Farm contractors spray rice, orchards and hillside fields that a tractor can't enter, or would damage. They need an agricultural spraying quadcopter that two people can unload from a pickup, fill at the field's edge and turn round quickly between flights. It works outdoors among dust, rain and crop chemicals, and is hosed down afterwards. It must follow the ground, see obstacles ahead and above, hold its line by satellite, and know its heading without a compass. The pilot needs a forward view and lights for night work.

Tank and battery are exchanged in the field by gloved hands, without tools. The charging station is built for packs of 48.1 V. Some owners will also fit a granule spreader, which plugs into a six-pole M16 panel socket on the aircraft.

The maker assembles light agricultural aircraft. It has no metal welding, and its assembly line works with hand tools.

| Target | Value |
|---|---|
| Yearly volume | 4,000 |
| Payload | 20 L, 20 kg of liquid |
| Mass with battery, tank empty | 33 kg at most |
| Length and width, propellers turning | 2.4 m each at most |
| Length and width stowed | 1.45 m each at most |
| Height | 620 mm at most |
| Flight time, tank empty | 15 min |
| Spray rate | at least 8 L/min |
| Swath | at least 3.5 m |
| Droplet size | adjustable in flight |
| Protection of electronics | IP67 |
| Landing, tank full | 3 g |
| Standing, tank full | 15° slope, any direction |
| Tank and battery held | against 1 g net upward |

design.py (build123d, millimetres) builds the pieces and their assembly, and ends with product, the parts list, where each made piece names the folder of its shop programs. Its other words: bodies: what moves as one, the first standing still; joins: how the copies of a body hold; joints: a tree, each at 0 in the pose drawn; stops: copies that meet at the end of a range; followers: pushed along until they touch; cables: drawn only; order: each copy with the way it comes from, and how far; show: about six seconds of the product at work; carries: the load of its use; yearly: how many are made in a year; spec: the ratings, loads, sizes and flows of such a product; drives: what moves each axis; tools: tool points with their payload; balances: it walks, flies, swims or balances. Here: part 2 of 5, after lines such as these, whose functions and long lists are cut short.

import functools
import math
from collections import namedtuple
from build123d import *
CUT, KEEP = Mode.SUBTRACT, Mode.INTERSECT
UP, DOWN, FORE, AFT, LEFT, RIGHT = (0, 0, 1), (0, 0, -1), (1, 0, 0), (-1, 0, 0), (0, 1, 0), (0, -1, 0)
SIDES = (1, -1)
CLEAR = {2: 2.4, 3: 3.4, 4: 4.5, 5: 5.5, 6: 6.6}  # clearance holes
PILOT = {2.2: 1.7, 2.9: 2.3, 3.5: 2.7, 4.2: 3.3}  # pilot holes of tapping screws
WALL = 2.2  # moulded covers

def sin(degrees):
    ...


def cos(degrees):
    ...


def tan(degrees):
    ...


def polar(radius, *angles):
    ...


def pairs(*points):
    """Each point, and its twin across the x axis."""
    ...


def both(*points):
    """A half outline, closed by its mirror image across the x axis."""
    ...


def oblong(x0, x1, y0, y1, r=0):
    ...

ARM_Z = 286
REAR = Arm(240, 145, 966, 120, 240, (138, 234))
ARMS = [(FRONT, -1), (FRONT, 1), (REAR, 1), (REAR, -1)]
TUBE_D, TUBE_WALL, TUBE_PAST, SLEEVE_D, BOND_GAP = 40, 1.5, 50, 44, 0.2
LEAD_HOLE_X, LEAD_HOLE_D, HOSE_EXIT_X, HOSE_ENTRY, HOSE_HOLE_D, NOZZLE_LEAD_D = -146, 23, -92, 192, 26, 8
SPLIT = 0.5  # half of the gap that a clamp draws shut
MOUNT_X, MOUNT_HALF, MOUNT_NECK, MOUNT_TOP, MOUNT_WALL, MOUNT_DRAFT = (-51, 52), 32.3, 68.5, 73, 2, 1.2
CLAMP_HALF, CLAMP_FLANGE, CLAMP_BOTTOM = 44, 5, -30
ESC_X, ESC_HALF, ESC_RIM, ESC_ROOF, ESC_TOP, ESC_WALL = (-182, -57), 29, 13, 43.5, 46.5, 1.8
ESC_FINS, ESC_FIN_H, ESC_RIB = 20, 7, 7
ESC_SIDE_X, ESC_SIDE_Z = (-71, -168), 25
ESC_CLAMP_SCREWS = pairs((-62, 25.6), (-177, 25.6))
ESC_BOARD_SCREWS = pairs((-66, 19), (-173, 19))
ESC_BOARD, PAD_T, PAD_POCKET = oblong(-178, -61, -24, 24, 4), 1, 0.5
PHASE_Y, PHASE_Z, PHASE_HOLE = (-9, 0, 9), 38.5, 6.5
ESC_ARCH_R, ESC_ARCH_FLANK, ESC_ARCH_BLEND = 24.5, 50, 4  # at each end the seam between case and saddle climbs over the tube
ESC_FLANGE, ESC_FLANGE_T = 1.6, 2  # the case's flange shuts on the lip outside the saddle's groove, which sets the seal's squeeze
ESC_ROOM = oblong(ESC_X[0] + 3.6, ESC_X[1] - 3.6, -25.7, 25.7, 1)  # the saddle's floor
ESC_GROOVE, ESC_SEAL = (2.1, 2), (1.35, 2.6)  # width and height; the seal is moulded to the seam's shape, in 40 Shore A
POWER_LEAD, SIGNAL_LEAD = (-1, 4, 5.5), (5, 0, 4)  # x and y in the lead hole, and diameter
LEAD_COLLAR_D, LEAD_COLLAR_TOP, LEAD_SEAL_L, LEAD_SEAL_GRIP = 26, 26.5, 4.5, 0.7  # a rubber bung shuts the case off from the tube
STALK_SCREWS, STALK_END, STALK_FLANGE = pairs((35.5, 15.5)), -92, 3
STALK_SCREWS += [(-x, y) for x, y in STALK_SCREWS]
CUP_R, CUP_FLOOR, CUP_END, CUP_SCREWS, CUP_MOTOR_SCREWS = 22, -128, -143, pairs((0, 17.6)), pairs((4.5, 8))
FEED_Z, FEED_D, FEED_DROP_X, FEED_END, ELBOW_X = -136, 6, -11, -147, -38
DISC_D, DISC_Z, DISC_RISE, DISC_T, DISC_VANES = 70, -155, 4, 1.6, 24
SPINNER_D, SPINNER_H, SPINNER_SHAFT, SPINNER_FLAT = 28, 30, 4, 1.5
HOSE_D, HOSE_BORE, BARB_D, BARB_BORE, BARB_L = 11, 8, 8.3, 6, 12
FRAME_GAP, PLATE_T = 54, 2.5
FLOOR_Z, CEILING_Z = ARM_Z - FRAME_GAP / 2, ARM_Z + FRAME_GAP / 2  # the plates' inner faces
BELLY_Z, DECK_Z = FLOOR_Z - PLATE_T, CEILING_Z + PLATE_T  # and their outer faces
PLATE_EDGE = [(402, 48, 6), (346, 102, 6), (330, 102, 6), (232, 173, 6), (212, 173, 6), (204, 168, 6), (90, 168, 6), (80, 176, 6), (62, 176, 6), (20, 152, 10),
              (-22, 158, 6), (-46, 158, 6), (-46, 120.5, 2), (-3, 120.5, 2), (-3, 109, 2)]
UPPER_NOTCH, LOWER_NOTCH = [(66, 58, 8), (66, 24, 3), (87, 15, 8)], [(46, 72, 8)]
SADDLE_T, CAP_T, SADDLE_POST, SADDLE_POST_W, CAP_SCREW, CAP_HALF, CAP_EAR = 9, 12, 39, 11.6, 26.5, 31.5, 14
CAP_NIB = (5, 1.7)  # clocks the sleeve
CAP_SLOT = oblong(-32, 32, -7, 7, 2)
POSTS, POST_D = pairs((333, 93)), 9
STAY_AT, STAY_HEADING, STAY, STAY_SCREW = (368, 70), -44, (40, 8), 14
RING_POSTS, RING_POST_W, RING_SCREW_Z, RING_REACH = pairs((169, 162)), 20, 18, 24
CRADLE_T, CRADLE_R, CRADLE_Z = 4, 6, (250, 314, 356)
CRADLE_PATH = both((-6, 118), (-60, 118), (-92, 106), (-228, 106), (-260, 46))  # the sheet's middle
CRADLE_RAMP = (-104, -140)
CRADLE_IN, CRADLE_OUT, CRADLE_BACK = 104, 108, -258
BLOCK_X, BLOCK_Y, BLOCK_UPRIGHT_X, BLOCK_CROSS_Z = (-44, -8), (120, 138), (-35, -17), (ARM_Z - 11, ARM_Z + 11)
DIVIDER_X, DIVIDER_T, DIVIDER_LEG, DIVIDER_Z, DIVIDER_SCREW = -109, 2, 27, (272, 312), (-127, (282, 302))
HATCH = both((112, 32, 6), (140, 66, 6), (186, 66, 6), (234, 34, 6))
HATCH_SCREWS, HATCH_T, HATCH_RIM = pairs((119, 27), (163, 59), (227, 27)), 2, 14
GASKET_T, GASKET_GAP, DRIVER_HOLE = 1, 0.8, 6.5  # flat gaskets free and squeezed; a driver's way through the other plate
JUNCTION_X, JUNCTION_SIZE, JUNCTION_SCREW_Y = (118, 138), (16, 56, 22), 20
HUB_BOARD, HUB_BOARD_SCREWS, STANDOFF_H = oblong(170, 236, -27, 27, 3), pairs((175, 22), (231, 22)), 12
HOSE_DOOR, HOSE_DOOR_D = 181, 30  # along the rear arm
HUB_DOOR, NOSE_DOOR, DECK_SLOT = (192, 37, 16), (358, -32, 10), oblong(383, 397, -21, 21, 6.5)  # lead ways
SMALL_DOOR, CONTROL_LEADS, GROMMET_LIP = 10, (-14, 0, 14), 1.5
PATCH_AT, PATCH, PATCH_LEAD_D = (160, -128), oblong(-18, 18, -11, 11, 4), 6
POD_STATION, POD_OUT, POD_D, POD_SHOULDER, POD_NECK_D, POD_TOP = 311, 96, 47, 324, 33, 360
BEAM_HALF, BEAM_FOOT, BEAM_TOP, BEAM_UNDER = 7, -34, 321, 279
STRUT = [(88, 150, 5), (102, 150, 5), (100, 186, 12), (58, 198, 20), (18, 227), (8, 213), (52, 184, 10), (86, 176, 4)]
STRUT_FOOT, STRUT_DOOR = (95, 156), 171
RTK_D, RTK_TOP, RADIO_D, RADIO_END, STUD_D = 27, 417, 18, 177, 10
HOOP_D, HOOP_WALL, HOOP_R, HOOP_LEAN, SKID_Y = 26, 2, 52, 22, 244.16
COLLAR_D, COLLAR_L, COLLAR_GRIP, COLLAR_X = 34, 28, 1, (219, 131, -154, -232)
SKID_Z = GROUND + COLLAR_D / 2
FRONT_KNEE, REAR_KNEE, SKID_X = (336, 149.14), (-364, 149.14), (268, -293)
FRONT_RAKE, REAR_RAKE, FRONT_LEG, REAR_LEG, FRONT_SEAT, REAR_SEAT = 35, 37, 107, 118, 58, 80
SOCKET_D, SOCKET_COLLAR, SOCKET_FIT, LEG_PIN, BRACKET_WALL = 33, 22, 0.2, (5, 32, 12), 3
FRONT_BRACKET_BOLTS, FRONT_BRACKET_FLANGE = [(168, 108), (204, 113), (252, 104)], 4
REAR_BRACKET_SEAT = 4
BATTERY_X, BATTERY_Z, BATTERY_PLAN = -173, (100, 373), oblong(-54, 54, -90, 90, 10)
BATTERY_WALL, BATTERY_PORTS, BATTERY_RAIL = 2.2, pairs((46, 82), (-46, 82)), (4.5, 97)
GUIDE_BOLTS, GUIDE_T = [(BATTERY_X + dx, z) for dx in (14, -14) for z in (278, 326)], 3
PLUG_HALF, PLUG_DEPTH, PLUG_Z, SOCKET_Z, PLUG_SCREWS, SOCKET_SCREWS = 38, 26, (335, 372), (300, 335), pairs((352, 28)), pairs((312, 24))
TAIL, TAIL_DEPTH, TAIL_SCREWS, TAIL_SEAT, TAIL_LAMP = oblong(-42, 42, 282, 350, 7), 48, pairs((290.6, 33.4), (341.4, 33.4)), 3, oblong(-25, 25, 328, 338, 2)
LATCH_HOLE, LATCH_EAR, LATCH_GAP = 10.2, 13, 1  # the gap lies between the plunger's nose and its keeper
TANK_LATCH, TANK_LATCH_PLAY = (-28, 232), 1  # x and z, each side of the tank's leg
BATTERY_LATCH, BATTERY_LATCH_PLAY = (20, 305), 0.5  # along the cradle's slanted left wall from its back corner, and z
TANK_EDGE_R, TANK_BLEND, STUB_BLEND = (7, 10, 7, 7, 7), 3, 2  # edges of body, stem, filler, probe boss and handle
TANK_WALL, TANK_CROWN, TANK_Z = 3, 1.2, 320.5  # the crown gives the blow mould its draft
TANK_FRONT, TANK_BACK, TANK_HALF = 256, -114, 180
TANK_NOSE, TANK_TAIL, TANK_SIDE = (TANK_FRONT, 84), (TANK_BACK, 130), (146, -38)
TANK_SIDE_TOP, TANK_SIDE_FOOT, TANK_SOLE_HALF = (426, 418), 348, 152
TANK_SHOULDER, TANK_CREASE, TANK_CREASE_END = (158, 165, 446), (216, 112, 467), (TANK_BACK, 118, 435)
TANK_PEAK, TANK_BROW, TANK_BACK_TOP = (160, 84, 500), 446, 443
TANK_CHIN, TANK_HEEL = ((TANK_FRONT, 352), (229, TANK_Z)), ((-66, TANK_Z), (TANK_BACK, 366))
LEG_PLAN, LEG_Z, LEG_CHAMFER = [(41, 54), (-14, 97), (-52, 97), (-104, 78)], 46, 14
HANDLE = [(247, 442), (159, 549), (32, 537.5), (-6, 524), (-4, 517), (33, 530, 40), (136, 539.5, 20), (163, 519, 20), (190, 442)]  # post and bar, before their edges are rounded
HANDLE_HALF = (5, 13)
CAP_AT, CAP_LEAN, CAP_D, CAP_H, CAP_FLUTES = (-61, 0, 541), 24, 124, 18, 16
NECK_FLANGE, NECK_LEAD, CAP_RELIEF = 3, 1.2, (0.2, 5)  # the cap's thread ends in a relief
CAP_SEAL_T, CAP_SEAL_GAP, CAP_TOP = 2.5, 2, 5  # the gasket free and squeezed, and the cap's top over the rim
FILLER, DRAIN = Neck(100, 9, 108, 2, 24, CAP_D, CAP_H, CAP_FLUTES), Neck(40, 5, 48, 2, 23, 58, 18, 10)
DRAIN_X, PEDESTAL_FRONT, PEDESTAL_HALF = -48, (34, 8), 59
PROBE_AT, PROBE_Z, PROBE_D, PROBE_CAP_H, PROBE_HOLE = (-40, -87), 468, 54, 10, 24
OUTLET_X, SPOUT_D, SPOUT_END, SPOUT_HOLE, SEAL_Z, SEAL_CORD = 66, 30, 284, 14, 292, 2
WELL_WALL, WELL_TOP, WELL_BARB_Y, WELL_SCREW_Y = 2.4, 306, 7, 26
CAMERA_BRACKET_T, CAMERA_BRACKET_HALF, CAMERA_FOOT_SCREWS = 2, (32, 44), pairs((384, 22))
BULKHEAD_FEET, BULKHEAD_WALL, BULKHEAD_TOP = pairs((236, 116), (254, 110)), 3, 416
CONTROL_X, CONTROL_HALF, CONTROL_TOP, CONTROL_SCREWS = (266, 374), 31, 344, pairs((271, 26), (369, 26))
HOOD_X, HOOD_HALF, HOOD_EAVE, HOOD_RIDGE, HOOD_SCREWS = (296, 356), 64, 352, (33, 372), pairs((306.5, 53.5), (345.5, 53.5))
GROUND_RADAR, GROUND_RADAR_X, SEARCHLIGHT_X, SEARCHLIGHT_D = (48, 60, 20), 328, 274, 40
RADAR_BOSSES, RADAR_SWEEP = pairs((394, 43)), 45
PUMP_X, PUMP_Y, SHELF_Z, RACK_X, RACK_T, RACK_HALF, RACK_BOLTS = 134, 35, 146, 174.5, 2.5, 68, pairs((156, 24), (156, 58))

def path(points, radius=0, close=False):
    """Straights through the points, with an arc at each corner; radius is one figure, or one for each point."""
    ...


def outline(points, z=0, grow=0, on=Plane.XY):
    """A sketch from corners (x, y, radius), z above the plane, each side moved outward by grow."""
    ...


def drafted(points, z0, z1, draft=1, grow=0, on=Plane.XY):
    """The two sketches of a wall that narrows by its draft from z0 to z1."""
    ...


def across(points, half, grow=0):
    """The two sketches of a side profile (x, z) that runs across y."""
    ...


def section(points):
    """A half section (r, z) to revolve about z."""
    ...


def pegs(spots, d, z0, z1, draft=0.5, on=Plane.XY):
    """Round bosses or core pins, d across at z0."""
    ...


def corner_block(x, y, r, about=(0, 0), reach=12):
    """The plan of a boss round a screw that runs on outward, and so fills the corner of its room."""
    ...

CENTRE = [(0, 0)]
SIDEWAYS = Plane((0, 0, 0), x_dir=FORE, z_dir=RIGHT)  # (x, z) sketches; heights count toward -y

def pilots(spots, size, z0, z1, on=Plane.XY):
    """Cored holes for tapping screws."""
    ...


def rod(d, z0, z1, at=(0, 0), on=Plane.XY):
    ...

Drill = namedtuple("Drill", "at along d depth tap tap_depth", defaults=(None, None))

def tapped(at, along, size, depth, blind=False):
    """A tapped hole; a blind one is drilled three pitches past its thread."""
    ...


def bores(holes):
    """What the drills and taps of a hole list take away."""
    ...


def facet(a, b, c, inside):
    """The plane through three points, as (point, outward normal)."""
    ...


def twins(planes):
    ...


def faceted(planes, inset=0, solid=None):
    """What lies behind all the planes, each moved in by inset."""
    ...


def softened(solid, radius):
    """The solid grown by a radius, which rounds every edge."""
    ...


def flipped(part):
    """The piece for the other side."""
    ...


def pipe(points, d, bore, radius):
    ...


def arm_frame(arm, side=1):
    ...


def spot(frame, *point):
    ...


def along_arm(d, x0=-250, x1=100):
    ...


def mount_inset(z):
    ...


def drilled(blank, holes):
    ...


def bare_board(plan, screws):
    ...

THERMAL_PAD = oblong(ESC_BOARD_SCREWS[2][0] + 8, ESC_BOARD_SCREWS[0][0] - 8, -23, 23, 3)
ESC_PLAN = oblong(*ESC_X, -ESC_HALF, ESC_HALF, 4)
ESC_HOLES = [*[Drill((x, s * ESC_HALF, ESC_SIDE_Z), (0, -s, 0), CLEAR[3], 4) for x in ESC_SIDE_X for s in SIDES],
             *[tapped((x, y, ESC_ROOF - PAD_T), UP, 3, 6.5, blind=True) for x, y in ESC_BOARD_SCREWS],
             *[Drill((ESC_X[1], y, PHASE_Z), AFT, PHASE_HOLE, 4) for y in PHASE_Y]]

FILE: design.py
def under_seam(lift=0):
    """All that lies under the seam between case and saddle, with the seam moved up by lift."""
    foot = (ESC_ARCH_R - ESC_RIM * cos(ESC_ARCH_FLANK)) / sin(ESC_ARCH_FLANK)
    side = [(60, -30), (60, ESC_RIM), (foot, ESC_RIM, ESC_ARCH_BLEND)]
    seam = [*side, (0, ESC_ARCH_R / cos(ESC_ARCH_FLANK), ESC_ARCH_R), *[(-p[0], *p[1:]) for p in side[::-1]]]
    return Solid.extrude(outline(seam, ESC_X[0] - 30, lift, Plane.YZ), (ESC_X[1] - ESC_X[0] + 60, 0, 0))


@functools.cache
def controller_casting():
    ribs, half = sorted({x for x, _ in ESC_BOARD_SCREWS}), ESC_HALF - 1.5
    pitch = (ribs[1] - ribs[0] - ESC_RIB + 2) / (ESC_FINS + 1)
    with BuildPart() as case:
        loft(drafted(ESC_PLAN, ESC_RIM, ESC_TOP, 0.9, ESC_FLANGE))
        add(under_seam(ESC_FLANGE_T), mode=KEEP)
        loft(drafted(ESC_PLAN, ESC_RIM, ESC_TOP, 0.9))
        for x in ribs:
            loft(drafted(oblong(x - ESC_RIB / 2, x + ESC_RIB / 2, -half, half, 1.5), ESC_TOP, ESC_TOP + ESC_FIN_H, 3))
        fin = Solid.make_loft([f.outer_wire() for f in drafted(oblong(-1.15, 1.15, -half, half), ESC_TOP, ESC_TOP + ESC_FIN_H, 3.6)])
        add([Pos(ribs[0] + ESC_RIB / 2 - 1 + (k + 1) * pitch, 0) * fin for k in range(ESC_FINS)])
        loft(drafted(ESC_PLAN, ESC_RIM, ESC_ROOF, 1.7, -ESC_WALL), mode=CUT)
        loft(drafted(THERMAL_PAD, ESC_ROOF, ESC_ROOF + PAD_POCKET, 10, 0.2), mode=CUT)
        add(pegs(ESC_BOARD_SCREWS, 7, ESC_ROOF, ESC_ROOF - PAD_T, 5))
        add(under_seam(), mode=CUT)
    return case.part


def make_controller_case():
    return drilled(controller_casting(), ESC_HOLES)


ESC_TAB_Y = ESC_HALF - ESC_WALL - (ESC_SIDE_Z - ESC_RIM) * tan(1.7) - 0.1
ESC_SADDLE_HOLES = [Drill((x, s * ESC_TAB_Y, ESC_SIDE_Z), (0, -s, 0), PILOT[2.9], 6) for x in ESC_SIDE_X for s in SIDES]
ESC_SEAL_Z, ESC_SKIRT = ESC_RIM - ESC_GROOVE[1], ESC_FLANGE + (ESC_RIM - SPLIT) * tan(0.6)
LEAD_BORE, LEAD_BORE_Z = LEAD_HOLE_D - 2.8, 14


@functools.cache
def controller_saddle_moulding():
    floor, top = SPLIT + 2.5, ESC_SIDE_Z + 5
    with BuildPart() as groove:
        loft(drafted(ESC_PLAN, ESC_SEAL_Z, top, -0.6, ESC_GROOVE[0] - ESC_WALL))
        loft(drafted(ESC_PLAN, ESC_SEAL_Z, top, 0.6, -ESC_WALL), mode=CUT)
        add(under_seam(-ESC_GROOVE[1]), mode=CUT)
    with BuildPart() as room:
        loft(drafted(ESC_ROOM, floor, top, -0.6))
        add(along_arm(TUBE_D + 5), mode=CUT)
        add(pegs(ESC_CLAMP_SCREWS, 6.6, floor, ESC_RIM - 0.3, 1), mode=CUT)
    with BuildPart() as saddle:
        loft(drafted(ESC_PLAN, SPLIT, top, 0.6, ESC_SKIRT))
        add(under_seam(), mode=KEEP)
        add(room.part, mode=CUT)
        outer = ESC_TAB_Y + (ESC_SIDE_Z - floor) * tan(1.7)
        for x in ESC_SIDE_X:
            for s in SIDES:
                loft(drafted(oblong(x - 5, x + 5, *sorted((s * (outer - 5.6), s * outer))), floor, top, 1.7))
        add(groove.part, mode=CUT)
        add(pegs([(LEAD_HOLE_X, 0)], LEAD_COLLAR_D, LEAD_BORE_Z + 3, LEAD_COLLAR_TOP, 1))
        add(along_arm(TUBE_D), mode=CUT)
        add(pegs([(LEAD_HOLE_X, 0)], LEAD_HOLE_D - 0.2, TUBE_D / 2 + 0.2, LEAD_BORE_Z, 0.8))
        add(pegs([(LEAD_HOLE_X, 0)], LEAD_BORE, LEAD_BORE_Z, LEAD_COLLAR_TOP, -1), mode=CUT)
        add(pilots(ESC_CLAMP_SCREWS, 2.9, SPLIT, ESC_SEAL_Z - 0.9), mode=CUT)
        for s in SIDES:  # the thick places are cored from below
            loft(drafted(oblong(ESC_SIDE_X[1] - 5, ESC_SIDE_X[0] + 5, *sorted((s * 27.5, s * 29.3)), 0.8), SPLIT, ESC_SEAL_Z - 2, 1), mode=CUT)
            for x in ESC_SIDE_X:
                loft(drafted(oblong(x - 3.2, x + 3.2, *sorted((s * 23, s * 26.2)), 1), SPLIT, ESC_RIM, 1.5), mode=CUT)
            for x in (ESC_X[0] + 1, ESC_X[1] - 1):
                loft(drafted(oblong(x - 1, x + 1, *sorted((s * 22, s * 27)), 0.8), SPLIT, ESC_SEAL_Z - 2, 1), mode=CUT)
    return saddle.part


def make_controller_saddle():
    return drilled(controller_saddle_moulding(), ESC_SADDLE_HOLES)


def make_controller_seal():
    (wide, high), mid = ESC_SEAL, ESC_GROOVE[0] / 2 - ESC_WALL
    with BuildPart() as seal:
        extrude(outline(ESC_PLAN, 0, mid + wide / 2), ESC_TOP)
        extrude(outline(ESC_PLAN, 0, mid - wide / 2), ESC_TOP, mode=CUT)
        add(under_seam(high - ESC_GROOVE[1]), mode=KEEP)
        add(under_seam(-ESC_GROOVE[1]), mode=CUT)
    return seal.part


def make_lead_seal():
    r, lip = LEAD_BORE / 2 + (LEAD_COLLAR_TOP - LEAD_BORE_Z) * tan(1) + LEAD_SEAL_GRIP, LEAD_COLLAR_D / 2 - 1
    with BuildPart() as seal:
        revolve(section([(0, -LEAD_SEAL_L), (r - 1.3, -LEAD_SEAL_L), (r - 0.1, 1.3 - LEAD_SEAL_L), (r, 0), (lip, 0), (lip - 0.1, 2), (0, 2)]))
        for x, y, d in (*pairs(POWER_LEAD), SIGNAL_LEAD):
            add(rod(d, -LEAD_SEAL_L, 2, (x, y)), mode=CUT)
    return seal.part


HOSE_SLOT = oblong(HOSE_EXIT_X - 12, HOSE_EXIT_X + 24, -7.5, 7.5, 7)


def make_controller_clamp():
    under = -SPLIT - 3
    with BuildPart() as clamp:
        add(along_arm(TUBE_D + 5))
        loft(across([(ESC_X[0], under), (ESC_X[0] + 10, under - 2), (ESC_X[0] + 28, -25), (ESC_X[1] - 1, -25), (ESC_X[1] - 0.3, under)], 40), mode=KEEP)
        loft(drafted(ESC_PLAN, -SPLIT, under, 2, ESC_SKIRT))
        add(along_arm(TUBE_D), mode=CUT)
        loft(drafted(HOSE_SLOT, -15, -25, -2), mode=CUT)
        add(pegs(ESC_CLAMP_SCREWS, CLEAR[3], -SPLIT, under, 0), mode=CUT)
    return clamp.part


def make_phase_seal():
    wall = MOUNT_X[0] + mount_inset(PHASE_Z) + 0.5
    spots = [(y, PHASE_Z) for y in PHASE_Y]
    with BuildPart() as seal:
        loft(drafted(oblong(-15, 15, PHASE_Z - 6, PHASE_Z + 6, 5), ESC_X[1] - 0.2, wall, 1, on=Plane.YZ))
        add(pegs(spots, PHASE_HOLE + 0.2, ESC_X[1] - 0.2, ESC_X[1] - 4, 1, Plane.YZ) + pegs(spots, PHASE_HOLE + 0.2, wall, wall + 5, 0.6, Plane.YZ))
        add(pegs(spots, 4.5, ESC_X[1] - 4, wall + 5, 0, Plane.YZ), mode=CUT)
    return seal.part


def make_controller_board():
    return bare_board(ESC_BOARD, ESC_BOARD_SCREWS)


def make_thermal_pad():
    with BuildPart() as pad:
        extrude(outline(THERMAL_PAD), PAD_T + PAD_POCKET)
    return pad.part


# ======== Atomisers

def make_atomiser_stalk():
    under = CLAMP_BOTTOM - STALK_FLANGE
    def body(wall):
        rows = ((under + STALK_FLANGE * bool(wall), 31, 23.5, 12), (STALK_END + 14, 29, 22.7, 13), (STALK_END + wall, CUP_R + 0.6 + wall * 0.5, CUP_R + 0.4, CUP_R - 0.5))
        return [outline(oblong(-x, x, -y, y, r), z, -wall) for z, x, y, r in rows]
    with BuildPart() as stalk:
        loft(drafted(oblong(-41, 41, -24, 24, 5), CLAMP_BOTTOM, under, 2))
        loft(body(0), ruled=True)
        loft(body(1.8), ruled=True, mode=CUT)
        add(pegs(STALK_SCREWS, CLEAR[3], CLAMP_BOTTOM, under, 0), mode=CUT)
        add(pegs(CUP_SCREWS, 3.2, STALK_END, STALK_END + 1.8, 0) + rod(NOZZLE_LEAD_D, STALK_END, STALK_END + 1.8), mode=CUT)
    return stalk.part


CUP_HOLES = [Drill((-CUP_R, 0, FEED_Z), FORE, 6.8, 8, 8, 6.5)]


def feed_pin():
    """The side core that forms the liquid's way in."""
    return pegs([(0, FEED_Z)], FEED_D + 0.8, -CUP_R - 22, FEED_DROP_X - 0.5, 0.6, Plane.YZ)[0]


@functools.cache
def cup_moulding():
    under, low = CUP_FLOOR - 2.5, CUP_R - (STALK_END - CUP_END) * tan(1)
    with BuildPart() as cup:
        revolve(section([(0, STALK_END), (CUP_R, STALK_END), (low, CUP_END + 2), (low - 1.5, CUP_END), (0, CUP_END)]))
        add(pegs(CENTRE, 2 * (CUP_R - 2), STALK_END, CUP_FLOOR, 1) + pegs(CENTRE, 2 * (low - 2.6), CUP_END, under, 1), mode=CUT)
        add(pegs(CUP_SCREWS, 5.8, STALK_END, CUP_FLOOR, -0.5))
        loft(drafted(oblong(1.5 - low, FEED_DROP_X + 4.5, -6, 6, 2), under, CUP_END + 0.5, 1))
        add(pegs([(FEED_DROP_X, 0)], 8, CUP_END + 0.5, FEED_END, 2))
        add(pegs([(FEED_DROP_X, 0)], 5.4, FEED_END, FEED_Z, 0.6), mode=CUT)
        add(pilots(CUP_SCREWS, 2.9, STALK_END, STALK_END - 14), mode=CUT)
        add(pegs(CUP_MOTOR_SCREWS, CLEAR[3], CUP_FLOOR, under, 0) + rod(SPINNER_SHAFT + 2, CUP_FLOOR, under), mode=CUT)
    return cup.part


def make_atomiser_cup():
    return drilled(cup_moulding().cut(feed_pin()), CUP_HOLES)


def flatted(d, flat, z0, z1):
    """A round with one flat, as on a motor's shaft."""
    return rod(d, z0, z1)[0].split(Plane.YZ.offset(flat), Keep.BOTTOM)


def make_spray_disc():
    r, under = DISC_D / 2, DISC_Z - DISC_T
    with BuildPart() as disc:
        revolve(section([(0, under), (15, under), (r, under + DISC_RISE), (r, DISC_Z + DISC_RISE), (15, DISC_Z), (4.1, DISC_Z), (3.9, DISC_Z + 9), (0, DISC_Z + 9)]))
        vane = Solid.extrude(outline([(17, DISC_Z), (r - 0.5, DISC_Z + DISC_RISE - 0.5), (r - 0.5, DISC_Z + DISC_RISE + 1.2), (17, DISC_Z + 1.6)], -0.5, on=Plane.XZ), (0, -1, 0))
        add([Rot(0, 0, k * 360 / DISC_VANES) * vane for k in range(DISC_VANES)])
        add([flatted(SPINNER_SHAFT + 0.05, SPINNER_FLAT + 0.03, DISC_Z + 0.5, DISC_Z + 9), *rod(CLEAR[2], under, DISC_Z + 0.5)], mode=CUT)
    return disc.part


def make_atomiser_motor():
    with BuildPart() as motor:
        add(rod(SPINNER_D, CUP_FLOOR, CUP_FLOOR + SPINNER_H))
        add(rod(SPINNER_SHAFT + 0.1, CUP_FLOOR, CUP_FLOOR + 20) + pegs(CUP_MOTOR_SCREWS, 3, CUP_FLOOR, CUP_FLOOR + 5, 0), mode=CUT)
    return motor.part


def make_atomiser_shaft():
    with BuildPart() as shaft:
        add([*rod(SPINNER_SHAFT, DISC_Z + 10, CUP_FLOOR + 20), flatted(SPINNER_SHAFT, SPINNER_FLAT, DISC_Z + 0.5, DISC_Z + 10)])
        add(rod(2, DISC_Z + 0.5, DISC_Z + 6.5), mode=CUT)
    return shaft.part


ELBOW_TOP = FEED_Z + 9


def make_hose_elbow():
    with BuildPart() as elbow:
        add(rod(8, 6 - CUP_R, -CUP_R - 1, (0, FEED_Z), Plane.YZ) + rod(11, -CUP_R - 1, ELBOW_X, (0, FEED_Z), Plane.YZ))
        add(rod(12, FEED_Z - 6, ELBOW_TOP, (ELBOW_X, 0)) + rod(BARB_D, ELBOW_TOP, ELBOW_TOP + BARB_L, (ELBOW_X, 0)))
        add(rod(5.5, 6 - CUP_R, ELBOW_X, (0, FEED_Z), Plane.YZ) + rod(BARB_BORE, FEED_Z - 3.5, ELBOW_TOP + BARB_L, (ELBOW_X, 0)), mode=CUT)
    return elbow.part

# ======== Frame

SADDLES = [arm_frame(arm, side) * Pos(s, 0, 0) * Rot(0, 0, 90) for arm, side in ARMS for s in arm.saddles]
POD = arm_frame(REAR) * Pos(POD_STATION, 0, -ARM_Z) * Rot(0, 0, -90)  # x runs from the arm out to the left antenna


def plan_spot(frame, x, y=0):
    return tuple(spot(frame, x, y, 0))[:2]


OUTRIGGER_FEET = [plan_spot(POD, BEAM_FOOT), STRUT_FOOT]
BLOCK_SCREWS = pairs(*[(x, sum(BLOCK_Y) / 2) for x in BLOCK_UPRIGHT_X])
STAYS = [Pos(STAY_AT[0], s * STAY_AT[1], ARM_Z) * Rot(0, 0, s * STAY_HEADING) for s in SIDES]
FRAME_SCREWS = [*[plan_spot(f, s * STAY_SCREW) for f in STAYS for s in SIDES], *[plan_spot(f, s * SADDLE_POST) for f in SADDLES for s in SIDES], *POSTS, *[(x - RING_POST_W / 4, y) for x, y in RING_POSTS], *BLOCK_SCREWS]
JUNCTION_SCREWS = [(x, s * JUNCTION_SCREW_Y) for x in JUNCTION_X for s in SIDES]
GROUND_RADAR_SCREWS, SEARCHLIGHT_SCREWS, WELL_SCREWS = pairs((GROUND_RADAR_X, 22)), pairs((SEARCHLIGHT_X, 13)), pairs((OUTLET_X, WELL_SCREW_Y))


def frame_plate(notch, holes):
    with BuildPart() as plate:
        extrude(outline(both(*PLATE_EDGE, *notch)), PLATE_T)
        add([cut for spots, d in [(FRAME_SCREWS + pairs(*OUTRIGGER_FEET), CLEAR[4]), *holes] for cut in pegs(spots, d, 0, PLATE_T, 0)], mode=CUT)
    return plate.part


def make_upper_plate():
    with BuildPart() as plate:
        add(frame_plate(UPPER_NOTCH, [(HATCH_SCREWS, 4.2), (CONTROL_SCREWS + HOOD_SCREWS + BULKHEAD_FEET, CLEAR[3]), ([PATCH_AT], PATCH_LEAD_D), (RADAR_BOSSES, DRIVER_HOLE)]))
        extrude(outline(DECK_SLOT), PLATE_T, mode=CUT)
        extrude(outline(HATCH, grow=-HATCH_RIM), PLATE_T, mode=CUT)
        extrude([Pos(0, 0, -ARM_Z) * f * outline(CAP_SLOT) for f in SADDLES], PLATE_T, mode=CUT)
    return plate.part


def make_lower_plate():
    with BuildPart() as plate:
        add(frame_plate(LOWER_NOTCH, [
            (pairs(*FRONT_BRACKET_BOLTS) + RACK_BOLTS + RADAR_BOSSES + CAMERA_FOOT_SCREWS + WELL_SCREWS, CLEAR[4]),
            (JUNCTION_SCREWS + HUB_BOARD_SCREWS + GROUND_RADAR_SCREWS + SEARCHLIGHT_SCREWS, CLEAR[3]),
            (pairs(plan_spot(arm_frame(REAR), HOSE_DOOR)), HOSE_DOOR_D), (pairs(HUB_DOOR), HUB_DOOR[2]), ([NOSE_DOOR], NOSE_DOOR[2]), ([(GROUND_RADAR_X, 0), (SEARCHLIGHT_X, 0)], 8),
            (CONTROL_SCREWS + HOOD_SCREWS, DRIVER_HOLE)]))
        extrude(outline(oblong(OUTLET_X - 7, OUTLET_X + 7, -14, 14, 6.5)), PLATE_T, mode=CUT)
    return plate.part


SADDLE_HOLES = [*[tapped((s * SADDLE_POST, 0, end * FRAME_GAP / 2), (0, 0, -end), 4, 9.5, blind=True) for s in SIDES for end in SIDES],
                *[tapped((s * CAP_SCREW, 0, -SPLIT), DOWN, 4, 11) for s in SIDES]]


def seat(d):
    return rod(d, -20, 20, on=SIDEWAYS)


@functools.cache
def saddle_casting():
    half, end, low = SADDLE_T / 2, SADDLE_POST + SADDLE_POST_W / 2, -FRAME_GAP / 2
    with BuildPart() as pocket:
        loft(drafted(oblong(-SADDLE_POST + 5, SADDLE_POST - 5, -2.3, 2.3, 1.5), low, -SPLIT - 10.5, 2.2))
        add(seat(SLEEVE_D + 5), mode=CUT)
    with BuildPart() as saddle:
        loft(drafted(oblong(-end, end, -half, half, 2), -SPLIT, low, 0.9))
        for s in SIDES:
            loft(drafted(oblong(*sorted((s * (end - SADDLE_POST_W), s * end)), -half, half, 2), -SPLIT, -low, 0.9))
        add(pocket.part, mode=CUT)
        add(seat(SLEEVE_D), mode=CUT)
    return saddle.part


def make_arm_saddle():
    return drilled(saddle_casting(), SADDLE_HOLES)


def make_arm_cap():
    half, top = CAP_T / 2, FRAME_GAP / 2
    with BuildPart() as pockets:
        for s in SIDES:
            loft(drafted(oblong(*sorted((s * 8, s * 19.5)), -3.2, 3.2, 1.5), top, CAP_EAR, 2.5))
        add(seat(SLEEVE_D + 7), mode=CUT)
    with BuildPart() as cap:
        loft(drafted(oblong(-CAP_HALF, CAP_HALF, -half, half, 2), SPLIT, top, 1))
        for s in SIDES:
            loft(drafted(oblong(*sorted((s * (CAP_SCREW - 4), s * 40)), -10, 10), CAP_EAR, top, -2), mode=CUT)
        add(pockets.part, mode=CUT)
        add(seat(SLEEVE_D), mode=CUT)
        add(pegs(CENTRE, CAP_NIB[0], SLEEVE_D / 2 + 1, SLEEVE_D / 2 - CAP_NIB[1], 4))
        add(pegs([(s * CAP_SCREW, 0) for s in SIDES], CLEAR[4] + 0.6, CAP_EAR, SPLIT, 1.6), mode=CUT)
    return cap.part


def end_holes(x, y):
    return [tapped((x, y, end * FRAME_GAP / 2), (0, 0, -end), 4, 9, blind=True) for end in SIDES]


POST_HOLES, STAY_HOLES = end_holes(0, 0), end_holes(STAY_SCREW, 0) + end_holes(-STAY_SCREW, 0)
RING_POST_HOLES = [*end_holes(-RING_POST_W / 4, 0), *[tapped((RING_POST_W / 4, RING_POST_W / 4, s * RING_SCREW_Z), RIGHT, 4, RING_POST_W / 2) for s in SIDES]]
BLOCK_MID = (sum(BLOCK_X) / 2, sum(BLOCK_Y) / 2, ARM_Z)
BLOCK_HOLES = [*[h for x in BLOCK_UPRIGHT_X for h in end_holes(x - BLOCK_MID[0], 0)],
               *[tapped((x - BLOCK_MID[0], BLOCK_Y[0] - BLOCK_MID[1], z - ARM_Z), LEFT, 5, BLOCK_Y[1] - BLOCK_Y[0]) for x in BLOCK_UPRIGHT_X for z in BLOCK_CROSS_Z]]


def make_frame_post():
    with BuildPart() as post:
        Cylinder(POST_D / 2, FRAME_GAP)
        add(bores(POST_HOLES), mode=CUT)
    return post.part


def make_nose_stay():
    with BuildPart() as stay:
        Box(*STAY, FRAME_GAP)
        add(bores(STAY_HOLES), mode=CUT)
    return stay.part


def make_ring_post():
    with BuildPart() as post:
        Box(RING_POST_W, RING_POST_W / 2, FRAME_GAP)
        add(bores(RING_POST_HOLES), mode=CUT)
    return post.part


def make_cradle_block():
    with BuildPart() as block:
        Box(BLOCK_X[1] - BLOCK_X[0], BLOCK_Y[1] - BLOCK_Y[0], FRAME_GAP)
        add(bores(BLOCK_HOLES), mode=CUT)
    return block.part


def band(points, t, r, z=0, on=Plane.XY):
    """The edge of a bent sheet of thickness t and inner radius r, about its middle line."""
    flat, sides = [Vector(p[0], p[1], z) for p in points], []
    for s in SIDES:
        for k in range(len(flat))[::s]:
            a, b = ((flat[i + 1] - flat[i]).normalized() for i in (max(k - 1, 0), min(k, len(flat) - 2)))
            corner = flat[k] + (a + b).cross(Vector(UP)) * s * t / 2 / (1 + a.dot(b))
            sides.append((on.from_local_coords(corner), (r + t * (s * a.cross(b).Z > 0)) * (0 < k < len(flat) - 1)))
    return Face(path([p for p, _ in sides], [r for _, r in sides], close=True))


def back_holes(spots, d):
    return [cut for z, y in spots for cut in rod(d, CRADLE_BACK - 10, CRADLE_BACK + 10, (y, z), Plane.YZ)]


CRADLE_HOLES = [tapped((DIVIDER_SCREW[0], s * CRADLE_OUT, z), (0, -s, 0), 4, CRADLE_T) for z in DIVIDER_SCREW[1] for s in SIDES]
CRADLE_HOLES += [tapped((CRADLE_BACK - CRADLE_T, y, z), FORE, 3, CRADLE_T) for z, y in TAIL_SCREWS]
TAIL_LEAD = (291, 0)


def wall_latch(corner, towards, along, z):
    """A plunger's seat on the outside of a wall of the cradle; y is up, z outward."""
    run = (Vector(towards) - Vector(corner)).normalized()
    out = Vector(UP).cross(run)
    return Plane(Vector(*corner, z) + run * along + out * CRADLE_T / 2, x_dir=-run, z_dir=out)


LATCHES = [*[Plane((TANK_LATCH[0], s * BLOCK_Y[0], TANK_LATCH[1]), x_dir=(-s, 0, 0), z_dir=(0, s, 0)) for s in SIDES], wall_latch(CRADLE_PATH[4], CRADLE_PATH[3], *BATTERY_LATCH)]


@functools.cache
def cradle_sheet():
    (low, front, top), (x, z), end = CRADLE_Z, TANK_LATCH, CRADLE_PATH[0][0]
    ear = [(end, front), (end, low), (x + LATCH_EAR, z - LATCH_EAR, 8), (x - LATCH_EAR, z - LATCH_EAR, 8), (2 * x - end, low, 4), (2 * x - end - 5, low), (2 * x - end - 5, front)]
    with BuildPart() as cradle:
        extrude(band(CRADLE_PATH, CRADLE_T, CRADLE_R, low), top - low, dir=UP)
        for s in SIDES:
            extrude(outline(ear, s * BLOCK_Y[0], on=SIDEWAYS), CRADLE_T, dir=(0, s, 0))
            loft(drafted([(10, front), (CRADLE_RAMP[0], front, 8), (CRADLE_RAMP[1], top + 0.0), (CRADLE_RAMP[1], 400), (10, 400)], s * 90, s * 130, 0, on=SIDEWAYS), mode=CUT)
        add(pegs([(x, z) for x in BLOCK_UPRIGHT_X for z in BLOCK_CROSS_Z], CLEAR[5], -130, 130, 0, SIDEWAYS) + pegs(GUIDE_BOLTS, CLEAR[5], -130, 130, 0, SIDEWAYS), mode=CUT)
        add(back_holes(SOCKET_SCREWS, CLEAR[4]) + back_holes([TAIL_LEAD], SMALL_DOOR), mode=CUT)
        add([hole for latch in LATCHES for hole in rod(LATCH_HOLE, 1, -CRADLE_T - 1, on=latch)], mode=CUT)
    return cradle.part


def make_cradle():
    return drilled(cradle_sheet(), CRADLE_HOLES)


DIVIDER_PATH = both((DIVIDER_X - DIVIDER_LEG, CRADLE_IN - DIVIDER_T / 2), (DIVIDER_X, CRADLE_IN - DIVIDER_T / 2))


def make_cradle_divider():
    with BuildPart() as divider:
        extrude(band(DIVIDER_PATH, DIVIDER_T, 2 * DIVIDER_T, DIVIDER_Z[0]), DIVIDER_Z[1] - DIVIDER_Z[0], dir=UP)
        add(pegs([(DIVIDER_SCREW[0], z) for z in DIVIDER_SCREW[1]], CLEAR[4], -130, 130, 0, SIDEWAYS), mode=CUT)
    return divider.part


GUIDE_MID = sum(z for _, z in GUIDE_BOLTS) / 4


def make_battery_guide():
    gap, reach = BATTERY_RAIL[0] + 0.4, CRADLE_IN - 91
    with BuildPart() as guide:
        loft(drafted(oblong(-22, 22, -33, 33, 5), 0, GUIDE_T, 1))
        for s in SIDES:
            loft(drafted([(s * x, y) for x, y in ((gap, -26), (gap + 2.5, -32), (gap + 3.4, -32), (gap + 3.4, 32), (gap + 2.5, 32), (gap, 26))], GUIDE_T, reach, 0.8))
        add(pegs([(x - BATTERY_X, z - GUIDE_MID) for x, z in GUIDE_BOLTS], CLEAR[5], 0, GUIDE_T, 0), mode=CUT)
    return guide.part


BACKWARD = Plane((CRADLE_BACK - CRADLE_T, 0, 0), x_dir=RIGHT, z_dir=AFT)  # the cradle's back: (y, z) sketches


def make_tail_housing():
    screws = [(y, z) for z, y in TAIL_SCREWS]
    with BuildPart() as room:
        loft([outline(TAIL, x, g - WALL, BACKWARD) for x, g in ((0, 0), (TAIL_DEPTH - 5, -1), (TAIL_DEPTH - WALL, -3.6))], ruled=True)
        for y, z in screws:
            loft(drafted(corner_block(y, z, 5, (0, 316)), 0, TAIL_DEPTH, -0.6, on=BACKWARD), mode=CUT)
    with BuildPart() as tail:
        loft([outline(TAIL, x, g, BACKWARD) for x, g in ((0, 0), (TAIL_DEPTH - 4, -1), (TAIL_DEPTH, -4.5))], ruled=True)
        add(room.part, mode=CUT)
        add(pegs(screws, 6.2, TAIL_SEAT, TAIL_DEPTH, -0.55, BACKWARD) + pegs(screws, CLEAR[3], 0, TAIL_SEAT, 0, BACKWARD), mode=CUT)
        loft(drafted(TAIL_LAMP, TAIL_DEPTH - WALL, TAIL_DEPTH, 0, on=BACKWARD), mode=CUT)
    return tail.part


def make_tail_lamp():
    with BuildPart() as lamp:
        extrude(outline(TAIL_LAMP, TAIL_DEPTH - 10, -0.3, BACKWARD), 10)
        extrude(outline(TAIL_LAMP, TAIL_DEPTH, 2, BACKWARD), 4)
    return lamp.part


def make_central_cover():
    with BuildPart() as cover:
        loft(drafted(HATCH, 0, HATCH_T, 5))
        loft(drafted(HATCH, HATCH_T, HATCH_T + 1.2, 45, -HATCH_RIM))
        loft(drafted(HATCH, 0, 1.2, 45, -HATCH_RIM - 1.2), mode=CUT)
        add(pegs(HATCH_SCREWS, CLEAR[3], 0, HATCH_T, 0), mode=CUT)
    return cover.part


def flat_gasket(rim, room, screws, hole, land=2):
    """A ring between two sketches, with a land round each screw."""
    with BuildPart() as gasket:
        extrude(rim, GASKET_T, dir=UP)
        extrude(room, GASKET_T, dir=UP, mode=CUT)
        add(pegs(screws, hole + 2 * land, 0, GASKET_T, 0))
        add(pegs(screws, hole, 0, GASKET_T, 0), mode=CUT)
    return gasket.part


def make_cover_gasket():
    return flat_gasket(outline(HATCH), outline(HATCH, grow=-HATCH_RIM), HATCH_SCREWS, CLEAR[3])


def make_hub_board():
    return bare_board(HUB_BOARD, HUB_BOARD_SCREWS)


# ======== Antenna outriggers

POD_AT = plan_spot(POD, POD_OUT)


def outrigger_form(wall):
    """The left outrigger's outer form, or with a wall the room inside it."""
    flat, hump = Plane(POD), -15
    with BuildPart() as form:
        loft(drafted(oblong(BEAM_FOOT - 7, POD_OUT, -BEAM_HALF, BEAM_HALF, 6), FLOOR_Z, CEILING_Z - wall, 0.6, -wall, flat))
        loft(drafted(oblong(hump, POD_OUT + 5, -BEAM_HALF - 1, BEAM_HALF + 1, 4), FLOOR_Z, BEAM_TOP - wall, 0.6, -wall, flat))
        loft(drafted(STRUT, FLOOR_Z, CEILING_Z - wall, 0.6, -wall))
        with Locations(POD_AT):
            add(Solid.revolve(section([(0, FLOOR_Z), (POD_D / 2 - wall, FLOOR_Z), (POD_D / 2 - 0.8 - wall, POD_SHOULDER - wall / 2), (POD_NECK_D / 2 - wall, POD_SHOULDER + 8 - wall / 2),
                                       (POD_NECK_D / 2 - 0.4 - wall, POD_TOP - wall), (0, POD_TOP - wall)]), 360, Axis.Z))
    return form.part


def outrigger_arches():
    flat = Plane(POD)
    upright = Plane(flat.origin, x_dir=flat.x_dir, z_dir=-flat.y_dir)
    r = SLEEVE_D / 2 + 0.3
    arch = [(-r - 0.8, FLOOR_Z - 1), (-r, ARM_Z + r, r - 0.4), (r, ARM_Z + r, r - 0.4), (r + 0.8, FLOOR_Z - 1)]
    under = [(r + 7, FLOOR_Z - 1), (r + 22, BEAM_UNDER, 8), (POD_OUT - POD_D / 2 - 1.5, BEAM_UNDER), (POD_OUT - POD_D / 2 - 1, FLOOR_Z - 1)]
    return [Solid.make_loft([f.outer_wire() for f in drafted(profile, -half, half, 0, on=upright)]) for profile, half in ((arch, 12), (under, 30))]


@functools.cache
def make_left_outrigger():
    with BuildPart() as outrigger:
        add(outrigger_form(0))
        add(outrigger_form(2.4), mode=CUT)
        add(pegs(OUTRIGGER_FEET[:1], 9.6, FLOOR_Z, CEILING_Z - 1, -0.5))
        loft(drafted(oblong(STRUT_FOOT[0] - 5.4, STRUT_FOOT[0] + 5.4, STRUT_FOOT[1] - 4.6, STRUT_FOOT[1] + 4.4, 2), FLOOR_Z, CEILING_Z - 1, -0.5))
        for angle in range(45, 360, 90):
            loft(drafted(oblong(POD_NECK_D / 2 - 1.5, POD_D / 2 - 1.5, -2, 2, 1.5), POD_SHOULDER + 1, POD_TOP - 8, 1, on=Plane.XY.rotated((0, 0, angle)).shift_origin((*POD_AT, 0))))
        add(outrigger_arches(), mode=CUT)
        loft(drafted(oblong(STRUT_FOOT[0] + 1, STRUT_FOOT[0] + 12, STRUT_DOOR - 6, STRUT_DOOR + 6), FLOOR_Z, FLOOR_Z + 8, 3), mode=CUT)
        add(pegs(OUTRIGGER_FEET, PILOT[4.2], FLOOR_Z, ARM_Z - 1.5, 0.5) + pegs(OUTRIGGER_FEET, PILOT[4.2], CEILING_Z, ARM_Z + 1.5, 0.5), mode=CUT)
        add(rod(STUD_D + 0.3, POD_TOP - 2.4, POD_TOP, POD_AT), mode=CUT)
    return outrigger.part


def make_right_outrigger():
    return flipped(make_left_outrigger())


POD_CAP_H = 9


def make_pod_cap():
    r = POD_D / 2
    with BuildPart() as cap:
        revolve(section([(STUD_D / 2 + 0.15, -POD_CAP_H), (13, -POD_CAP_H), (r - 0.1, -3), (r, 0), (r - 2.5, 0), (r - 2.6, 2.5), (r - 4.2, 2.5), (r - 4.4, -2.6), (12.4, 2.4 - POD_CAP_H), (STUD_D / 2 + 0.15, 2.4 - POD_CAP_H)]))
    return cap.part


def whip(d, length):
    with BuildPart() as antenna:
        revolve(section([(0, -10), (STUD_D / 2, -10), (STUD_D / 2, 0), (d / 2 + 1, 0), (d / 2 + 1, 9), (d / 2, 10), (d / 2 - 0.5, length, 2), (0, length)]))
    return antenna.part


# ======== Landing gear

def hoop_point(x, up):
    return Vector(x, SKID_Y - up * sin(HOOP_LEAN), SKID_Z + up * cos(HOOP_LEAN))


Leg = namedtuple("Leg", "mouth axis flank normal seat")


def leg(knee, rake, length, depth):
    """Where a left leg enters its bracket; flank lies across it in the parting, and normal stands on the parting."""
    axis = hoop_point(sin(rake), cos(rake)) - hoop_point(0, 0)
    flank = axis.cross(Vector(LEFT)).normalized()
    return Leg(hoop_point(*knee) + axis * length, axis, flank, flank.cross(axis), depth)


LEGS = leg(FRONT_KNEE, -FRONT_RAKE, FRONT_LEG, FRONT_SEAT), leg(REAR_KNEE, REAR_RAKE, REAR_LEG, REAR_SEAT)
HOOP_PATH = [LEGS[0].mouth + LEGS[0].axis * FRONT_SEAT, hoop_point(*FRONT_KNEE), *[hoop_point(x, 0) for x in SKID_X], hoop_point(*REAR_KNEE), LEGS[1].mouth + LEGS[1].axis * REAR_SEAT]


def pin_hole(g):
    return Drill(tuple(g.mouth + g.axis * LEG_PIN[2] + g.flank * SOCKET_D / 2), tuple(-g.flank), LEG_PIN[0], SOCKET_D + 1)


HOOP_HOLES = [pin_hole(g) for g in LEGS]


@functools.cache
def make_left_hoop():
    return drilled(pipe(HOOP_PATH, HOOP_D, HOOP_D - 2 * HOOP_WALL, HOOP_R), HOOP_HOLES)


def make_right_hoop():
    return flipped(make_left_hoop())


def make_wear_collar():
    with BuildPart() as collar:
        revolve(section([(HOOP_D / 2 - COLLAR_GRIP, -COLLAR_L / 2), (COLLAR_D / 2 - 1.5, -COLLAR_L / 2), (COLLAR_D / 2 - 0.2, 2 - COLLAR_L / 2), (COLLAR_D / 2, 0), (COLLAR_D / 2 - 0.2, COLLAR_L / 2 - 2), (COLLAR_D / 2 - 1.5, COLLAR_L / 2), (HOOP_D / 2 - COLLAR_GRIP, COLLAR_L / 2)]))
    return collar.part


def leg_plane(g):
    return Plane(g.mouth, x_dir=g.flank, z_dir=g.axis)


def socket_core(g):
    """The side core that forms the socket's mouth and, with stock for the drill, the leg's seat."""
    with BuildPart() as core:
        loft(drafted(polar(HOOP_D / 2, *range(0, 360, 30)), 0, g.seat - 8, 0.55, on=leg_plane(g)))
        add(pegs(CENTRE, HOOP_D - 5, g.seat - 9, g.seat + 4.5, 1, leg_plane(g)))
        loft(drafted(oblong(-19, 19, -19, 19), -80, 0, 0, on=leg_plane(g)))
    return core.part


def bracket_parting(g):
    return Plane(g.mouth, x_dir=g.flank, z_dir=g.normal)


def fairing_planes(g, rim, far):
    """Facets of a bracket's fairing: a face that falls from the socket to the far corner, a wall over each side of the rim (x, z), and a chamfer along the outer two."""
    def lifted(x, z, h):
        return Vector(x, g.mouth.Y + (h - (x - g.mouth.X) * g.normal.X - (z - g.mouth.Z) * g.normal.Z) / g.normal.Y, z)
    start, high = g.mouth + g.axis * SOCKET_COLLAR, SOCKET_D / 2 + 2.5
    ends = [start + g.flank * s * high for s in SIDES]
    if Vector(rim[0][0] - rim[-1][0], 0, rim[0][1] - rim[-1][1]).dot(g.flank) < 0:
        rim = rim[::-1]
    rim = [(p.X, p.Z) for p in ends[:1]] + rim + [(p.X, p.Z) for p in ends[1:]]
    inside = lifted(sum(x for x, _ in rim) / len(rim), sum(z for _, z in rim) / len(rim), 1)
    face = facet(ends[0] + g.normal * high, ends[1] + g.normal * high, far, inside)
    planes = [face, (start, -g.axis * cos(12) + g.normal * sin(12))]
    for (x0, z0), (x1, z1) in zip(rim, rim[1:]):
        point, out = facet(lifted(x0, z0, 0), lifted(x1, z1, 0), lifted(x0, z0, 30), inside)
        out = out * cos(3) + Vector(LEFT) * sin(3)
        if out.dot(g.normal) < sin(2):  # leans with the mould's pull
            a, b = (lifted(x, z, 0 if (x, z) in (rim[0], rim[-1]) else high) for x, z in ((x0, z0), (x1, z1)))
            point, out = facet(a, b, a + g.normal, inside)
            out = out * cos(2) + g.normal * sin(2)
        planes.append((point, out))
    return planes + bevels(planes, (2, len(planes) - 1), 4)


def bevels(planes, picks, size):
    """A chamfer between the first plane and each plane picked."""
    out = []
    for k in picks:
        (p, n), (q, m) = planes[0], planes[k]
        along = n.cross(m).cross(n)
        edge = p + along * (q - p).dot(m) / along.dot(m)
        out.append((edge - (n + m).normalized() * size, (n + m).normalized()))
    return out


def socket_holes(g):
    return [Drill(tuple(g.mouth), tuple(g.axis), HOOP_D + SOCKET_FIT, g.seat - 8), pin_hole(g)]


FRONT_FAIRING = [(263, BELLY_Z + 3), (112, BELLY_Z + 3), (114, BELLY_Z - 6)], (112, 128, BELLY_Z)
REAR_FAIRING = [(-222, 344), (-146, 340), (-142, 262)], (-146, 116, 340)
FRONT_BRACKET_HOLES = [*socket_holes(LEGS[0]), *[Drill((x, y, BELLY_Z), DOWN, CLEAR[4], FRONT_BRACKET_FLANGE + 1) for x, y in FRONT_BRACKET_BOLTS]]
REAR_BRACKET_HOLES = [*socket_holes(LEGS[1]), *[Drill((x, CRADLE_OUT, z), LEFT, CLEAR[5], REAR_BRACKET_SEAT + 1) for x, z in GUIDE_BOLTS]]


def fairing(g, rim, far, wall):
    return faceted([(g.mouth, -g.normal)], solid=faceted(fairing_planes(g, rim, far), wall))


def bracket_socket(g, rim, far):
    """The collar at the mouth, and two cross ribs that carry the leg's end; the second is its stop."""
    start, r = g.mouth + g.axis * SOCKET_COLLAR, SOCKET_D / 2
    planes = fairing_planes(g, rim, far)
    solids = [faceted([(start - planes[1][1] * 2, -planes[1][1])], solid=rod(SOCKET_D, 0, g.seat, on=leg_plane(g))[0])]
    for depth, thick in ((g.seat - 12, 3), (g.seat + 1.9, 3.4)):
        at = g.mouth + g.axis * depth
        sides = [(at + g.axis * s * thick / 2, g.axis * s * cos(0.7) - g.normal * sin(0.7)) for s in SIDES]
        sides += [(at + n * r, n) for n in (-g.normal, *[g.flank * s * cos(a) - g.normal * sin(a) for s in SIDES for a in (20, 55)])]
        solids.append(faceted([*sides, *[(p - n, n) for p, n in planes]]))
    return solids


def fairing_ribs(g, lines, limit):
    parting = bracket_parting(g)
    with BuildPart() as ribs:
        for ends in lines:
            a, b = (Vector(*tuple(parting.to_local_coords(Vector(x, 125, z)))[:2]) for x, z in ends)
            off = (b - a).normalized().cross(Vector(UP)) * 0.9
            loft(drafted([tuple(p)[:2] for p in (a + off, b + off, b - off, a - off)], 0, 70, -0.6, on=parting))
        add(limit, mode=KEEP)
    return ribs.part


def bolt_wells(g, d, floor):
    """Wells for the rear bolts, wide enough for the key along y and for the mould's pull."""
    shift = [c / g.normal.Y * 25 for c in (g.normal.X, g.normal.Z)]
    def ring(x, y, z, r):
        return Wire.make_circle(r, Plane((x, y, z), x_dir=FORE, z_dir=LEFT))
    return [Solid.make_loft([ring(x, floor, z, d / 2), ring(x + shift[0], floor + 50, z + shift[1], d / 2 + math.hypot(*shift) + 1)]) for x, z in GUIDE_BOLTS]


@functools.cache
def front_bracket_moulding():
    g, under = LEGS[0], BELLY_Z - FRONT_BRACKET_FLANGE
    with BuildPart() as bracket:
        add(fairing(g, *FRONT_FAIRING, 0))
        add(fairing(g, *FRONT_FAIRING, BRACKET_WALL).split(Plane.XY.offset(under), Keep.BOTTOM), mode=CUT)
        add(fairing_ribs(g, [((x, BELLY_Z + 10), (x, 190)) for x in (150, 187)], fairing(g, *FRONT_FAIRING, 1)))
        add(bracket_socket(g, *FRONT_FAIRING))
        extrude(outline([(162, 98), (261, 98), (259.5, 140), (154, 124)], under), FRONT_BRACKET_FLANGE)
        split(bisect_by=Plane.XY.offset(BELLY_Z), keep=Keep.BOTTOM)
    return bracket.part


@functools.cache
def make_left_front_bracket():
    return drilled(front_bracket_moulding().cut(socket_core(LEGS[0])), FRONT_BRACKET_HOLES)


def make_right_front_bracket():
    return flipped(make_left_front_bracket())


@functools.cache
def rear_bracket_moulding():
    g, seat_y = LEGS[1], CRADLE_OUT + REAR_BRACKET_SEAT
    with BuildPart() as wells:
        add(bolt_wells(g, 13, CRADLE_OUT))
        add(faceted(fairing_planes(g, *REAR_FAIRING)[:1], 1), mode=KEEP)
    with BuildPart() as bracket:
        add(fairing(g, *REAR_FAIRING, 0))
        add(fairing(g, *REAR_FAIRING, BRACKET_WALL), mode=CUT)
        add(fairing_ribs(g, [((-260, 305), (-130, 305))], fairing(g, *REAR_FAIRING, 1)))
        add([wells.part, *bracket_socket(g, *REAR_FAIRING)])
        split(bisect_by=SIDEWAYS.offset(-CRADLE_OUT), keep=Keep.BOTTOM)
        add(bolt_wells(g, 9.6, seat_y), mode=CUT)
    return bracket.part


@functools.cache
def make_left_rear_bracket():
    return drilled(rear_bracket_moulding().cut(socket_core(LEGS[1])), REAR_BRACKET_HOLES)


def make_right_rear_bracket():
    return flipped(make_left_rear_bracket())


# ======== Tank

def crowned(point, normal):
    """A face that runs across the tank, leaning back by its draft from the middle."""
    return Vector(point[0], 0, point[-1]), Vector(normal).normalized() * cos(TANK_CROWN) + Vector(LEFT) * sin(TANK_CROWN)


def slope(a, b):
    """The crowned face between two side-view points, with the tank on its right."""
    return crowned(a, (a[-1] - b[-1], 0, b[0] - a[0]))


def upright(a, b, inside):
    return facet((*a, 0), (*b, 0), (*a, 100), inside)


NECK_AXIS = Vector(-sin(CAP_LEAN), 0, cos(CAP_LEAN))
FILLER_BASE = Plane(Vector(CAP_AT) - NECK_AXIS * (FILLER.height + CAP_TOP), x_dir=(cos(CAP_LEAN), 0, sin(CAP_LEAN)), z_dir=NECK_AXIS)
DRAIN_BASE = Plane((DRAIN_X, 0, LEG_Z), x_dir=FORE, z_dir=DOWN)
OUTLET_BASE = Plane((OUTLET_X, 0, TANK_Z), x_dir=FORE, z_dir=DOWN)

@functools.cache
def tank_kernels():
    """The tank's bodies, each less its edge radius."""
    mid, (x0, x1) = (70, 0, 400), TANK_SIDE
    shared = [crowned((TANK_FRONT, 0), FORE), crowned((TANK_BACK, 0), AFT), slope(TANK_PEAK, (TANK_FRONT, TANK_BROW)), slope((TANK_BACK, TANK_BACK_TOP), TANK_PEAK),
              upright(TANK_NOSE, (x0, TANK_HALF), mid), upright(TANK_TAIL, (x1, TANK_HALF), mid)]
    body = [(Vector(0, TANK_HALF, 0), Vector(LEFT)), crowned((0, TANK_Z), DOWN), slope(*TANK_CHIN), slope(*TANK_HEEL),
            facet((0, TANK_HALF, TANK_SIDE_FOOT), (100, TANK_HALF, TANK_SIDE_FOOT), (0, TANK_SOLE_HALF, TANK_Z + 3), mid),
            facet((x0, TANK_HALF, TANK_SIDE_TOP[0]), (x1, TANK_HALF, TANK_SIDE_TOP[1]), TANK_SHOULDER, mid), facet(TANK_SHOULDER, TANK_CREASE, TANK_CREASE_END, mid)]
    ridge = [facet(TANK_PEAK, TANK_CREASE, TANK_CREASE_END, mid), (Vector(0, 0, 415), Vector(DOWN))]
    (xa, _), *_, (xb, _) = LEG_PLAN
    low, mid = LEG_Z + LEG_CHAMFER, (-30, 0, 200)
    stem = [crowned((xa, 0), FORE), crowned((xb, 0), AFT), crowned((0, LEG_Z), DOWN), (Vector(0, 0, 385), Vector(UP)), *[upright(a, b, mid) for a, b in zip(LEG_PLAN, LEG_PLAN[1:])],
            slope((xa, low + 8), (xa - 24, LEG_Z)), facet((0, LEG_PLAN[1][1], low), (50, LEG_PLAN[1][1], low), (0, LEG_PLAN[1][1] - 24, LEG_Z), mid)]
    top = FILLER_BASE.origin
    pedestal = [crowned(tuple(top), NECK_AXIS), slope((PEDESTAL_FRONT[1], 540), (PEDESTAL_FRONT[0], 482)), crowned((TANK_BACK + 2, 0), AFT), (Vector(0, 0, 420), Vector(DOWN)),
                (Vector(0, PEDESTAL_HALF, 480), Vector(LEFT)), facet((34, 30, 482), (8, 30, 540), (4, PEDESTAL_HALF, 482), (-40, 0, 480)), upright((TANK_BACK + 2, 34), (TANK_BACK + 26, PEDESTAL_HALF), (-40, 0, 470))]
    x, y, r = PROBE_AT[0], PROBE_AT[1], PROBE_D / 2 + 3
    boss = [(Vector(x, y, PROBE_Z), Vector(0, -sin(TANK_CROWN), cos(TANK_CROWN))), (Vector(0, 0, 418), Vector(DOWN)), (Vector(0, -20, 0), Vector(LEFT)),
            *[(Vector(x + r * cos(a), y + r * sin(a), 0), Vector(cos(a), sin(a), 0)) for a in (-2, -37, -72, -108, -143, -178)]]
    flank = facet((0, HANDLE_HALF[0], 550), (100, HANDLE_HALF[0], 550), (0, HANDLE_HALF[1], 450), (0, 0, 510))
    grip = Solid.extrude(outline(HANDLE, -20, on=SIDEWAYS), (0, -40, 0))
    wide = faceted(twins(shared + body), TANK_EDGE_R[0]).fuse(faceted(twins(shared + ridge), TANK_EDGE_R[0])).clean()
    return [wide.solid(), *[faceted(p, r) for p, r in zip((twins(stem), twins(pedestal), boss), TANK_EDGE_R[1:])], faceted(twins([flank]), solid=grip)]


def creases(solid):
    """The edges at which two faces meet at an angle."""
    normals = {}
    for face in solid.faces():
        for edge in face.edges():
            normals.setdefault(edge, []).append(face.normal_at(edge @ 0.5))
    return [edge for edge, (first, *rest) in normals.items() if edge.length > 0.001 and rest and first.get_angle(rest[0]) > 1]


@functools.cache
def tank_form(wall=0):
    """The tank's outer form, or with a wall the room inside it."""
    with BuildPart() as form:
        for kernel, radius in zip(tank_kernels(), TANK_EDGE_R):
            add(softened(kernel, radius - wall))
            fillet(creases(form.part), TANK_BLEND + wall)
        for neck, base, top in ((FILLER, FILLER_BASE, FILLER.stub_h), (DRAIN, DRAIN_BASE, DRAIN.stub_h + wall)):
            add(rod(neck.stub - 2 * wall, -8, top, on=base))
            fillet([edge for edge in creases(form.part) if -8 < base.to_local_coords(edge @ 0.5).Z < 1], STUB_BLEND + wall)
    return form.part


PROBE_NORMAL = Vector(0, -sin(TANK_CROWN), cos(TANK_CROWN))
PROBE_BASE = Plane((*PROBE_AT, PROBE_Z), x_dir=FORE, z_dir=PROBE_NORMAL)
TANK_HOLES = [Drill((OUTLET_X, 0, TANK_Z), UP, SPOUT_HOLE, 6), Drill((DRAIN_X, 0, LEG_Z - DRAIN.stub_h), UP, DRAIN.stub - 5, 6),
              Drill(tuple(PROBE_BASE.origin), tuple(-PROBE_NORMAL), PROBE_HOLE, 6)]


def make_tank():
    with BuildPart() as tank:
        add(tank_form())
        add(tank_form(TANK_WALL), mode=CUT)
        add(bores(TANK_HOLES), mode=CUT)
    return tank.part


def neck_form(n, stock=0):
    with BuildPart() as neck:  # the thread is turned after moulding
        r, out = n.stub / 2 + 0.05, n.thread / 2
        crest = [(out + stock + 0.25, NECK_FLANGE), (out + stock, n.height)] if stock else [(out, NECK_FLANGE), (out, n.height - NECK_LEAD), (out - NECK_LEAD, n.height)]
        revolve(section([(r, STUB_BLEND), (r + STUB_BLEND, 0), (out + 3, 0), (out + 2.95, NECK_FLANGE), *crest, (r + 0.3, n.height)]))
    return neck.part


def cap_bore(n):
    """The radius at the crests of the cap's thread."""
    return n.thread / 2 - 0.541 * n.pitch
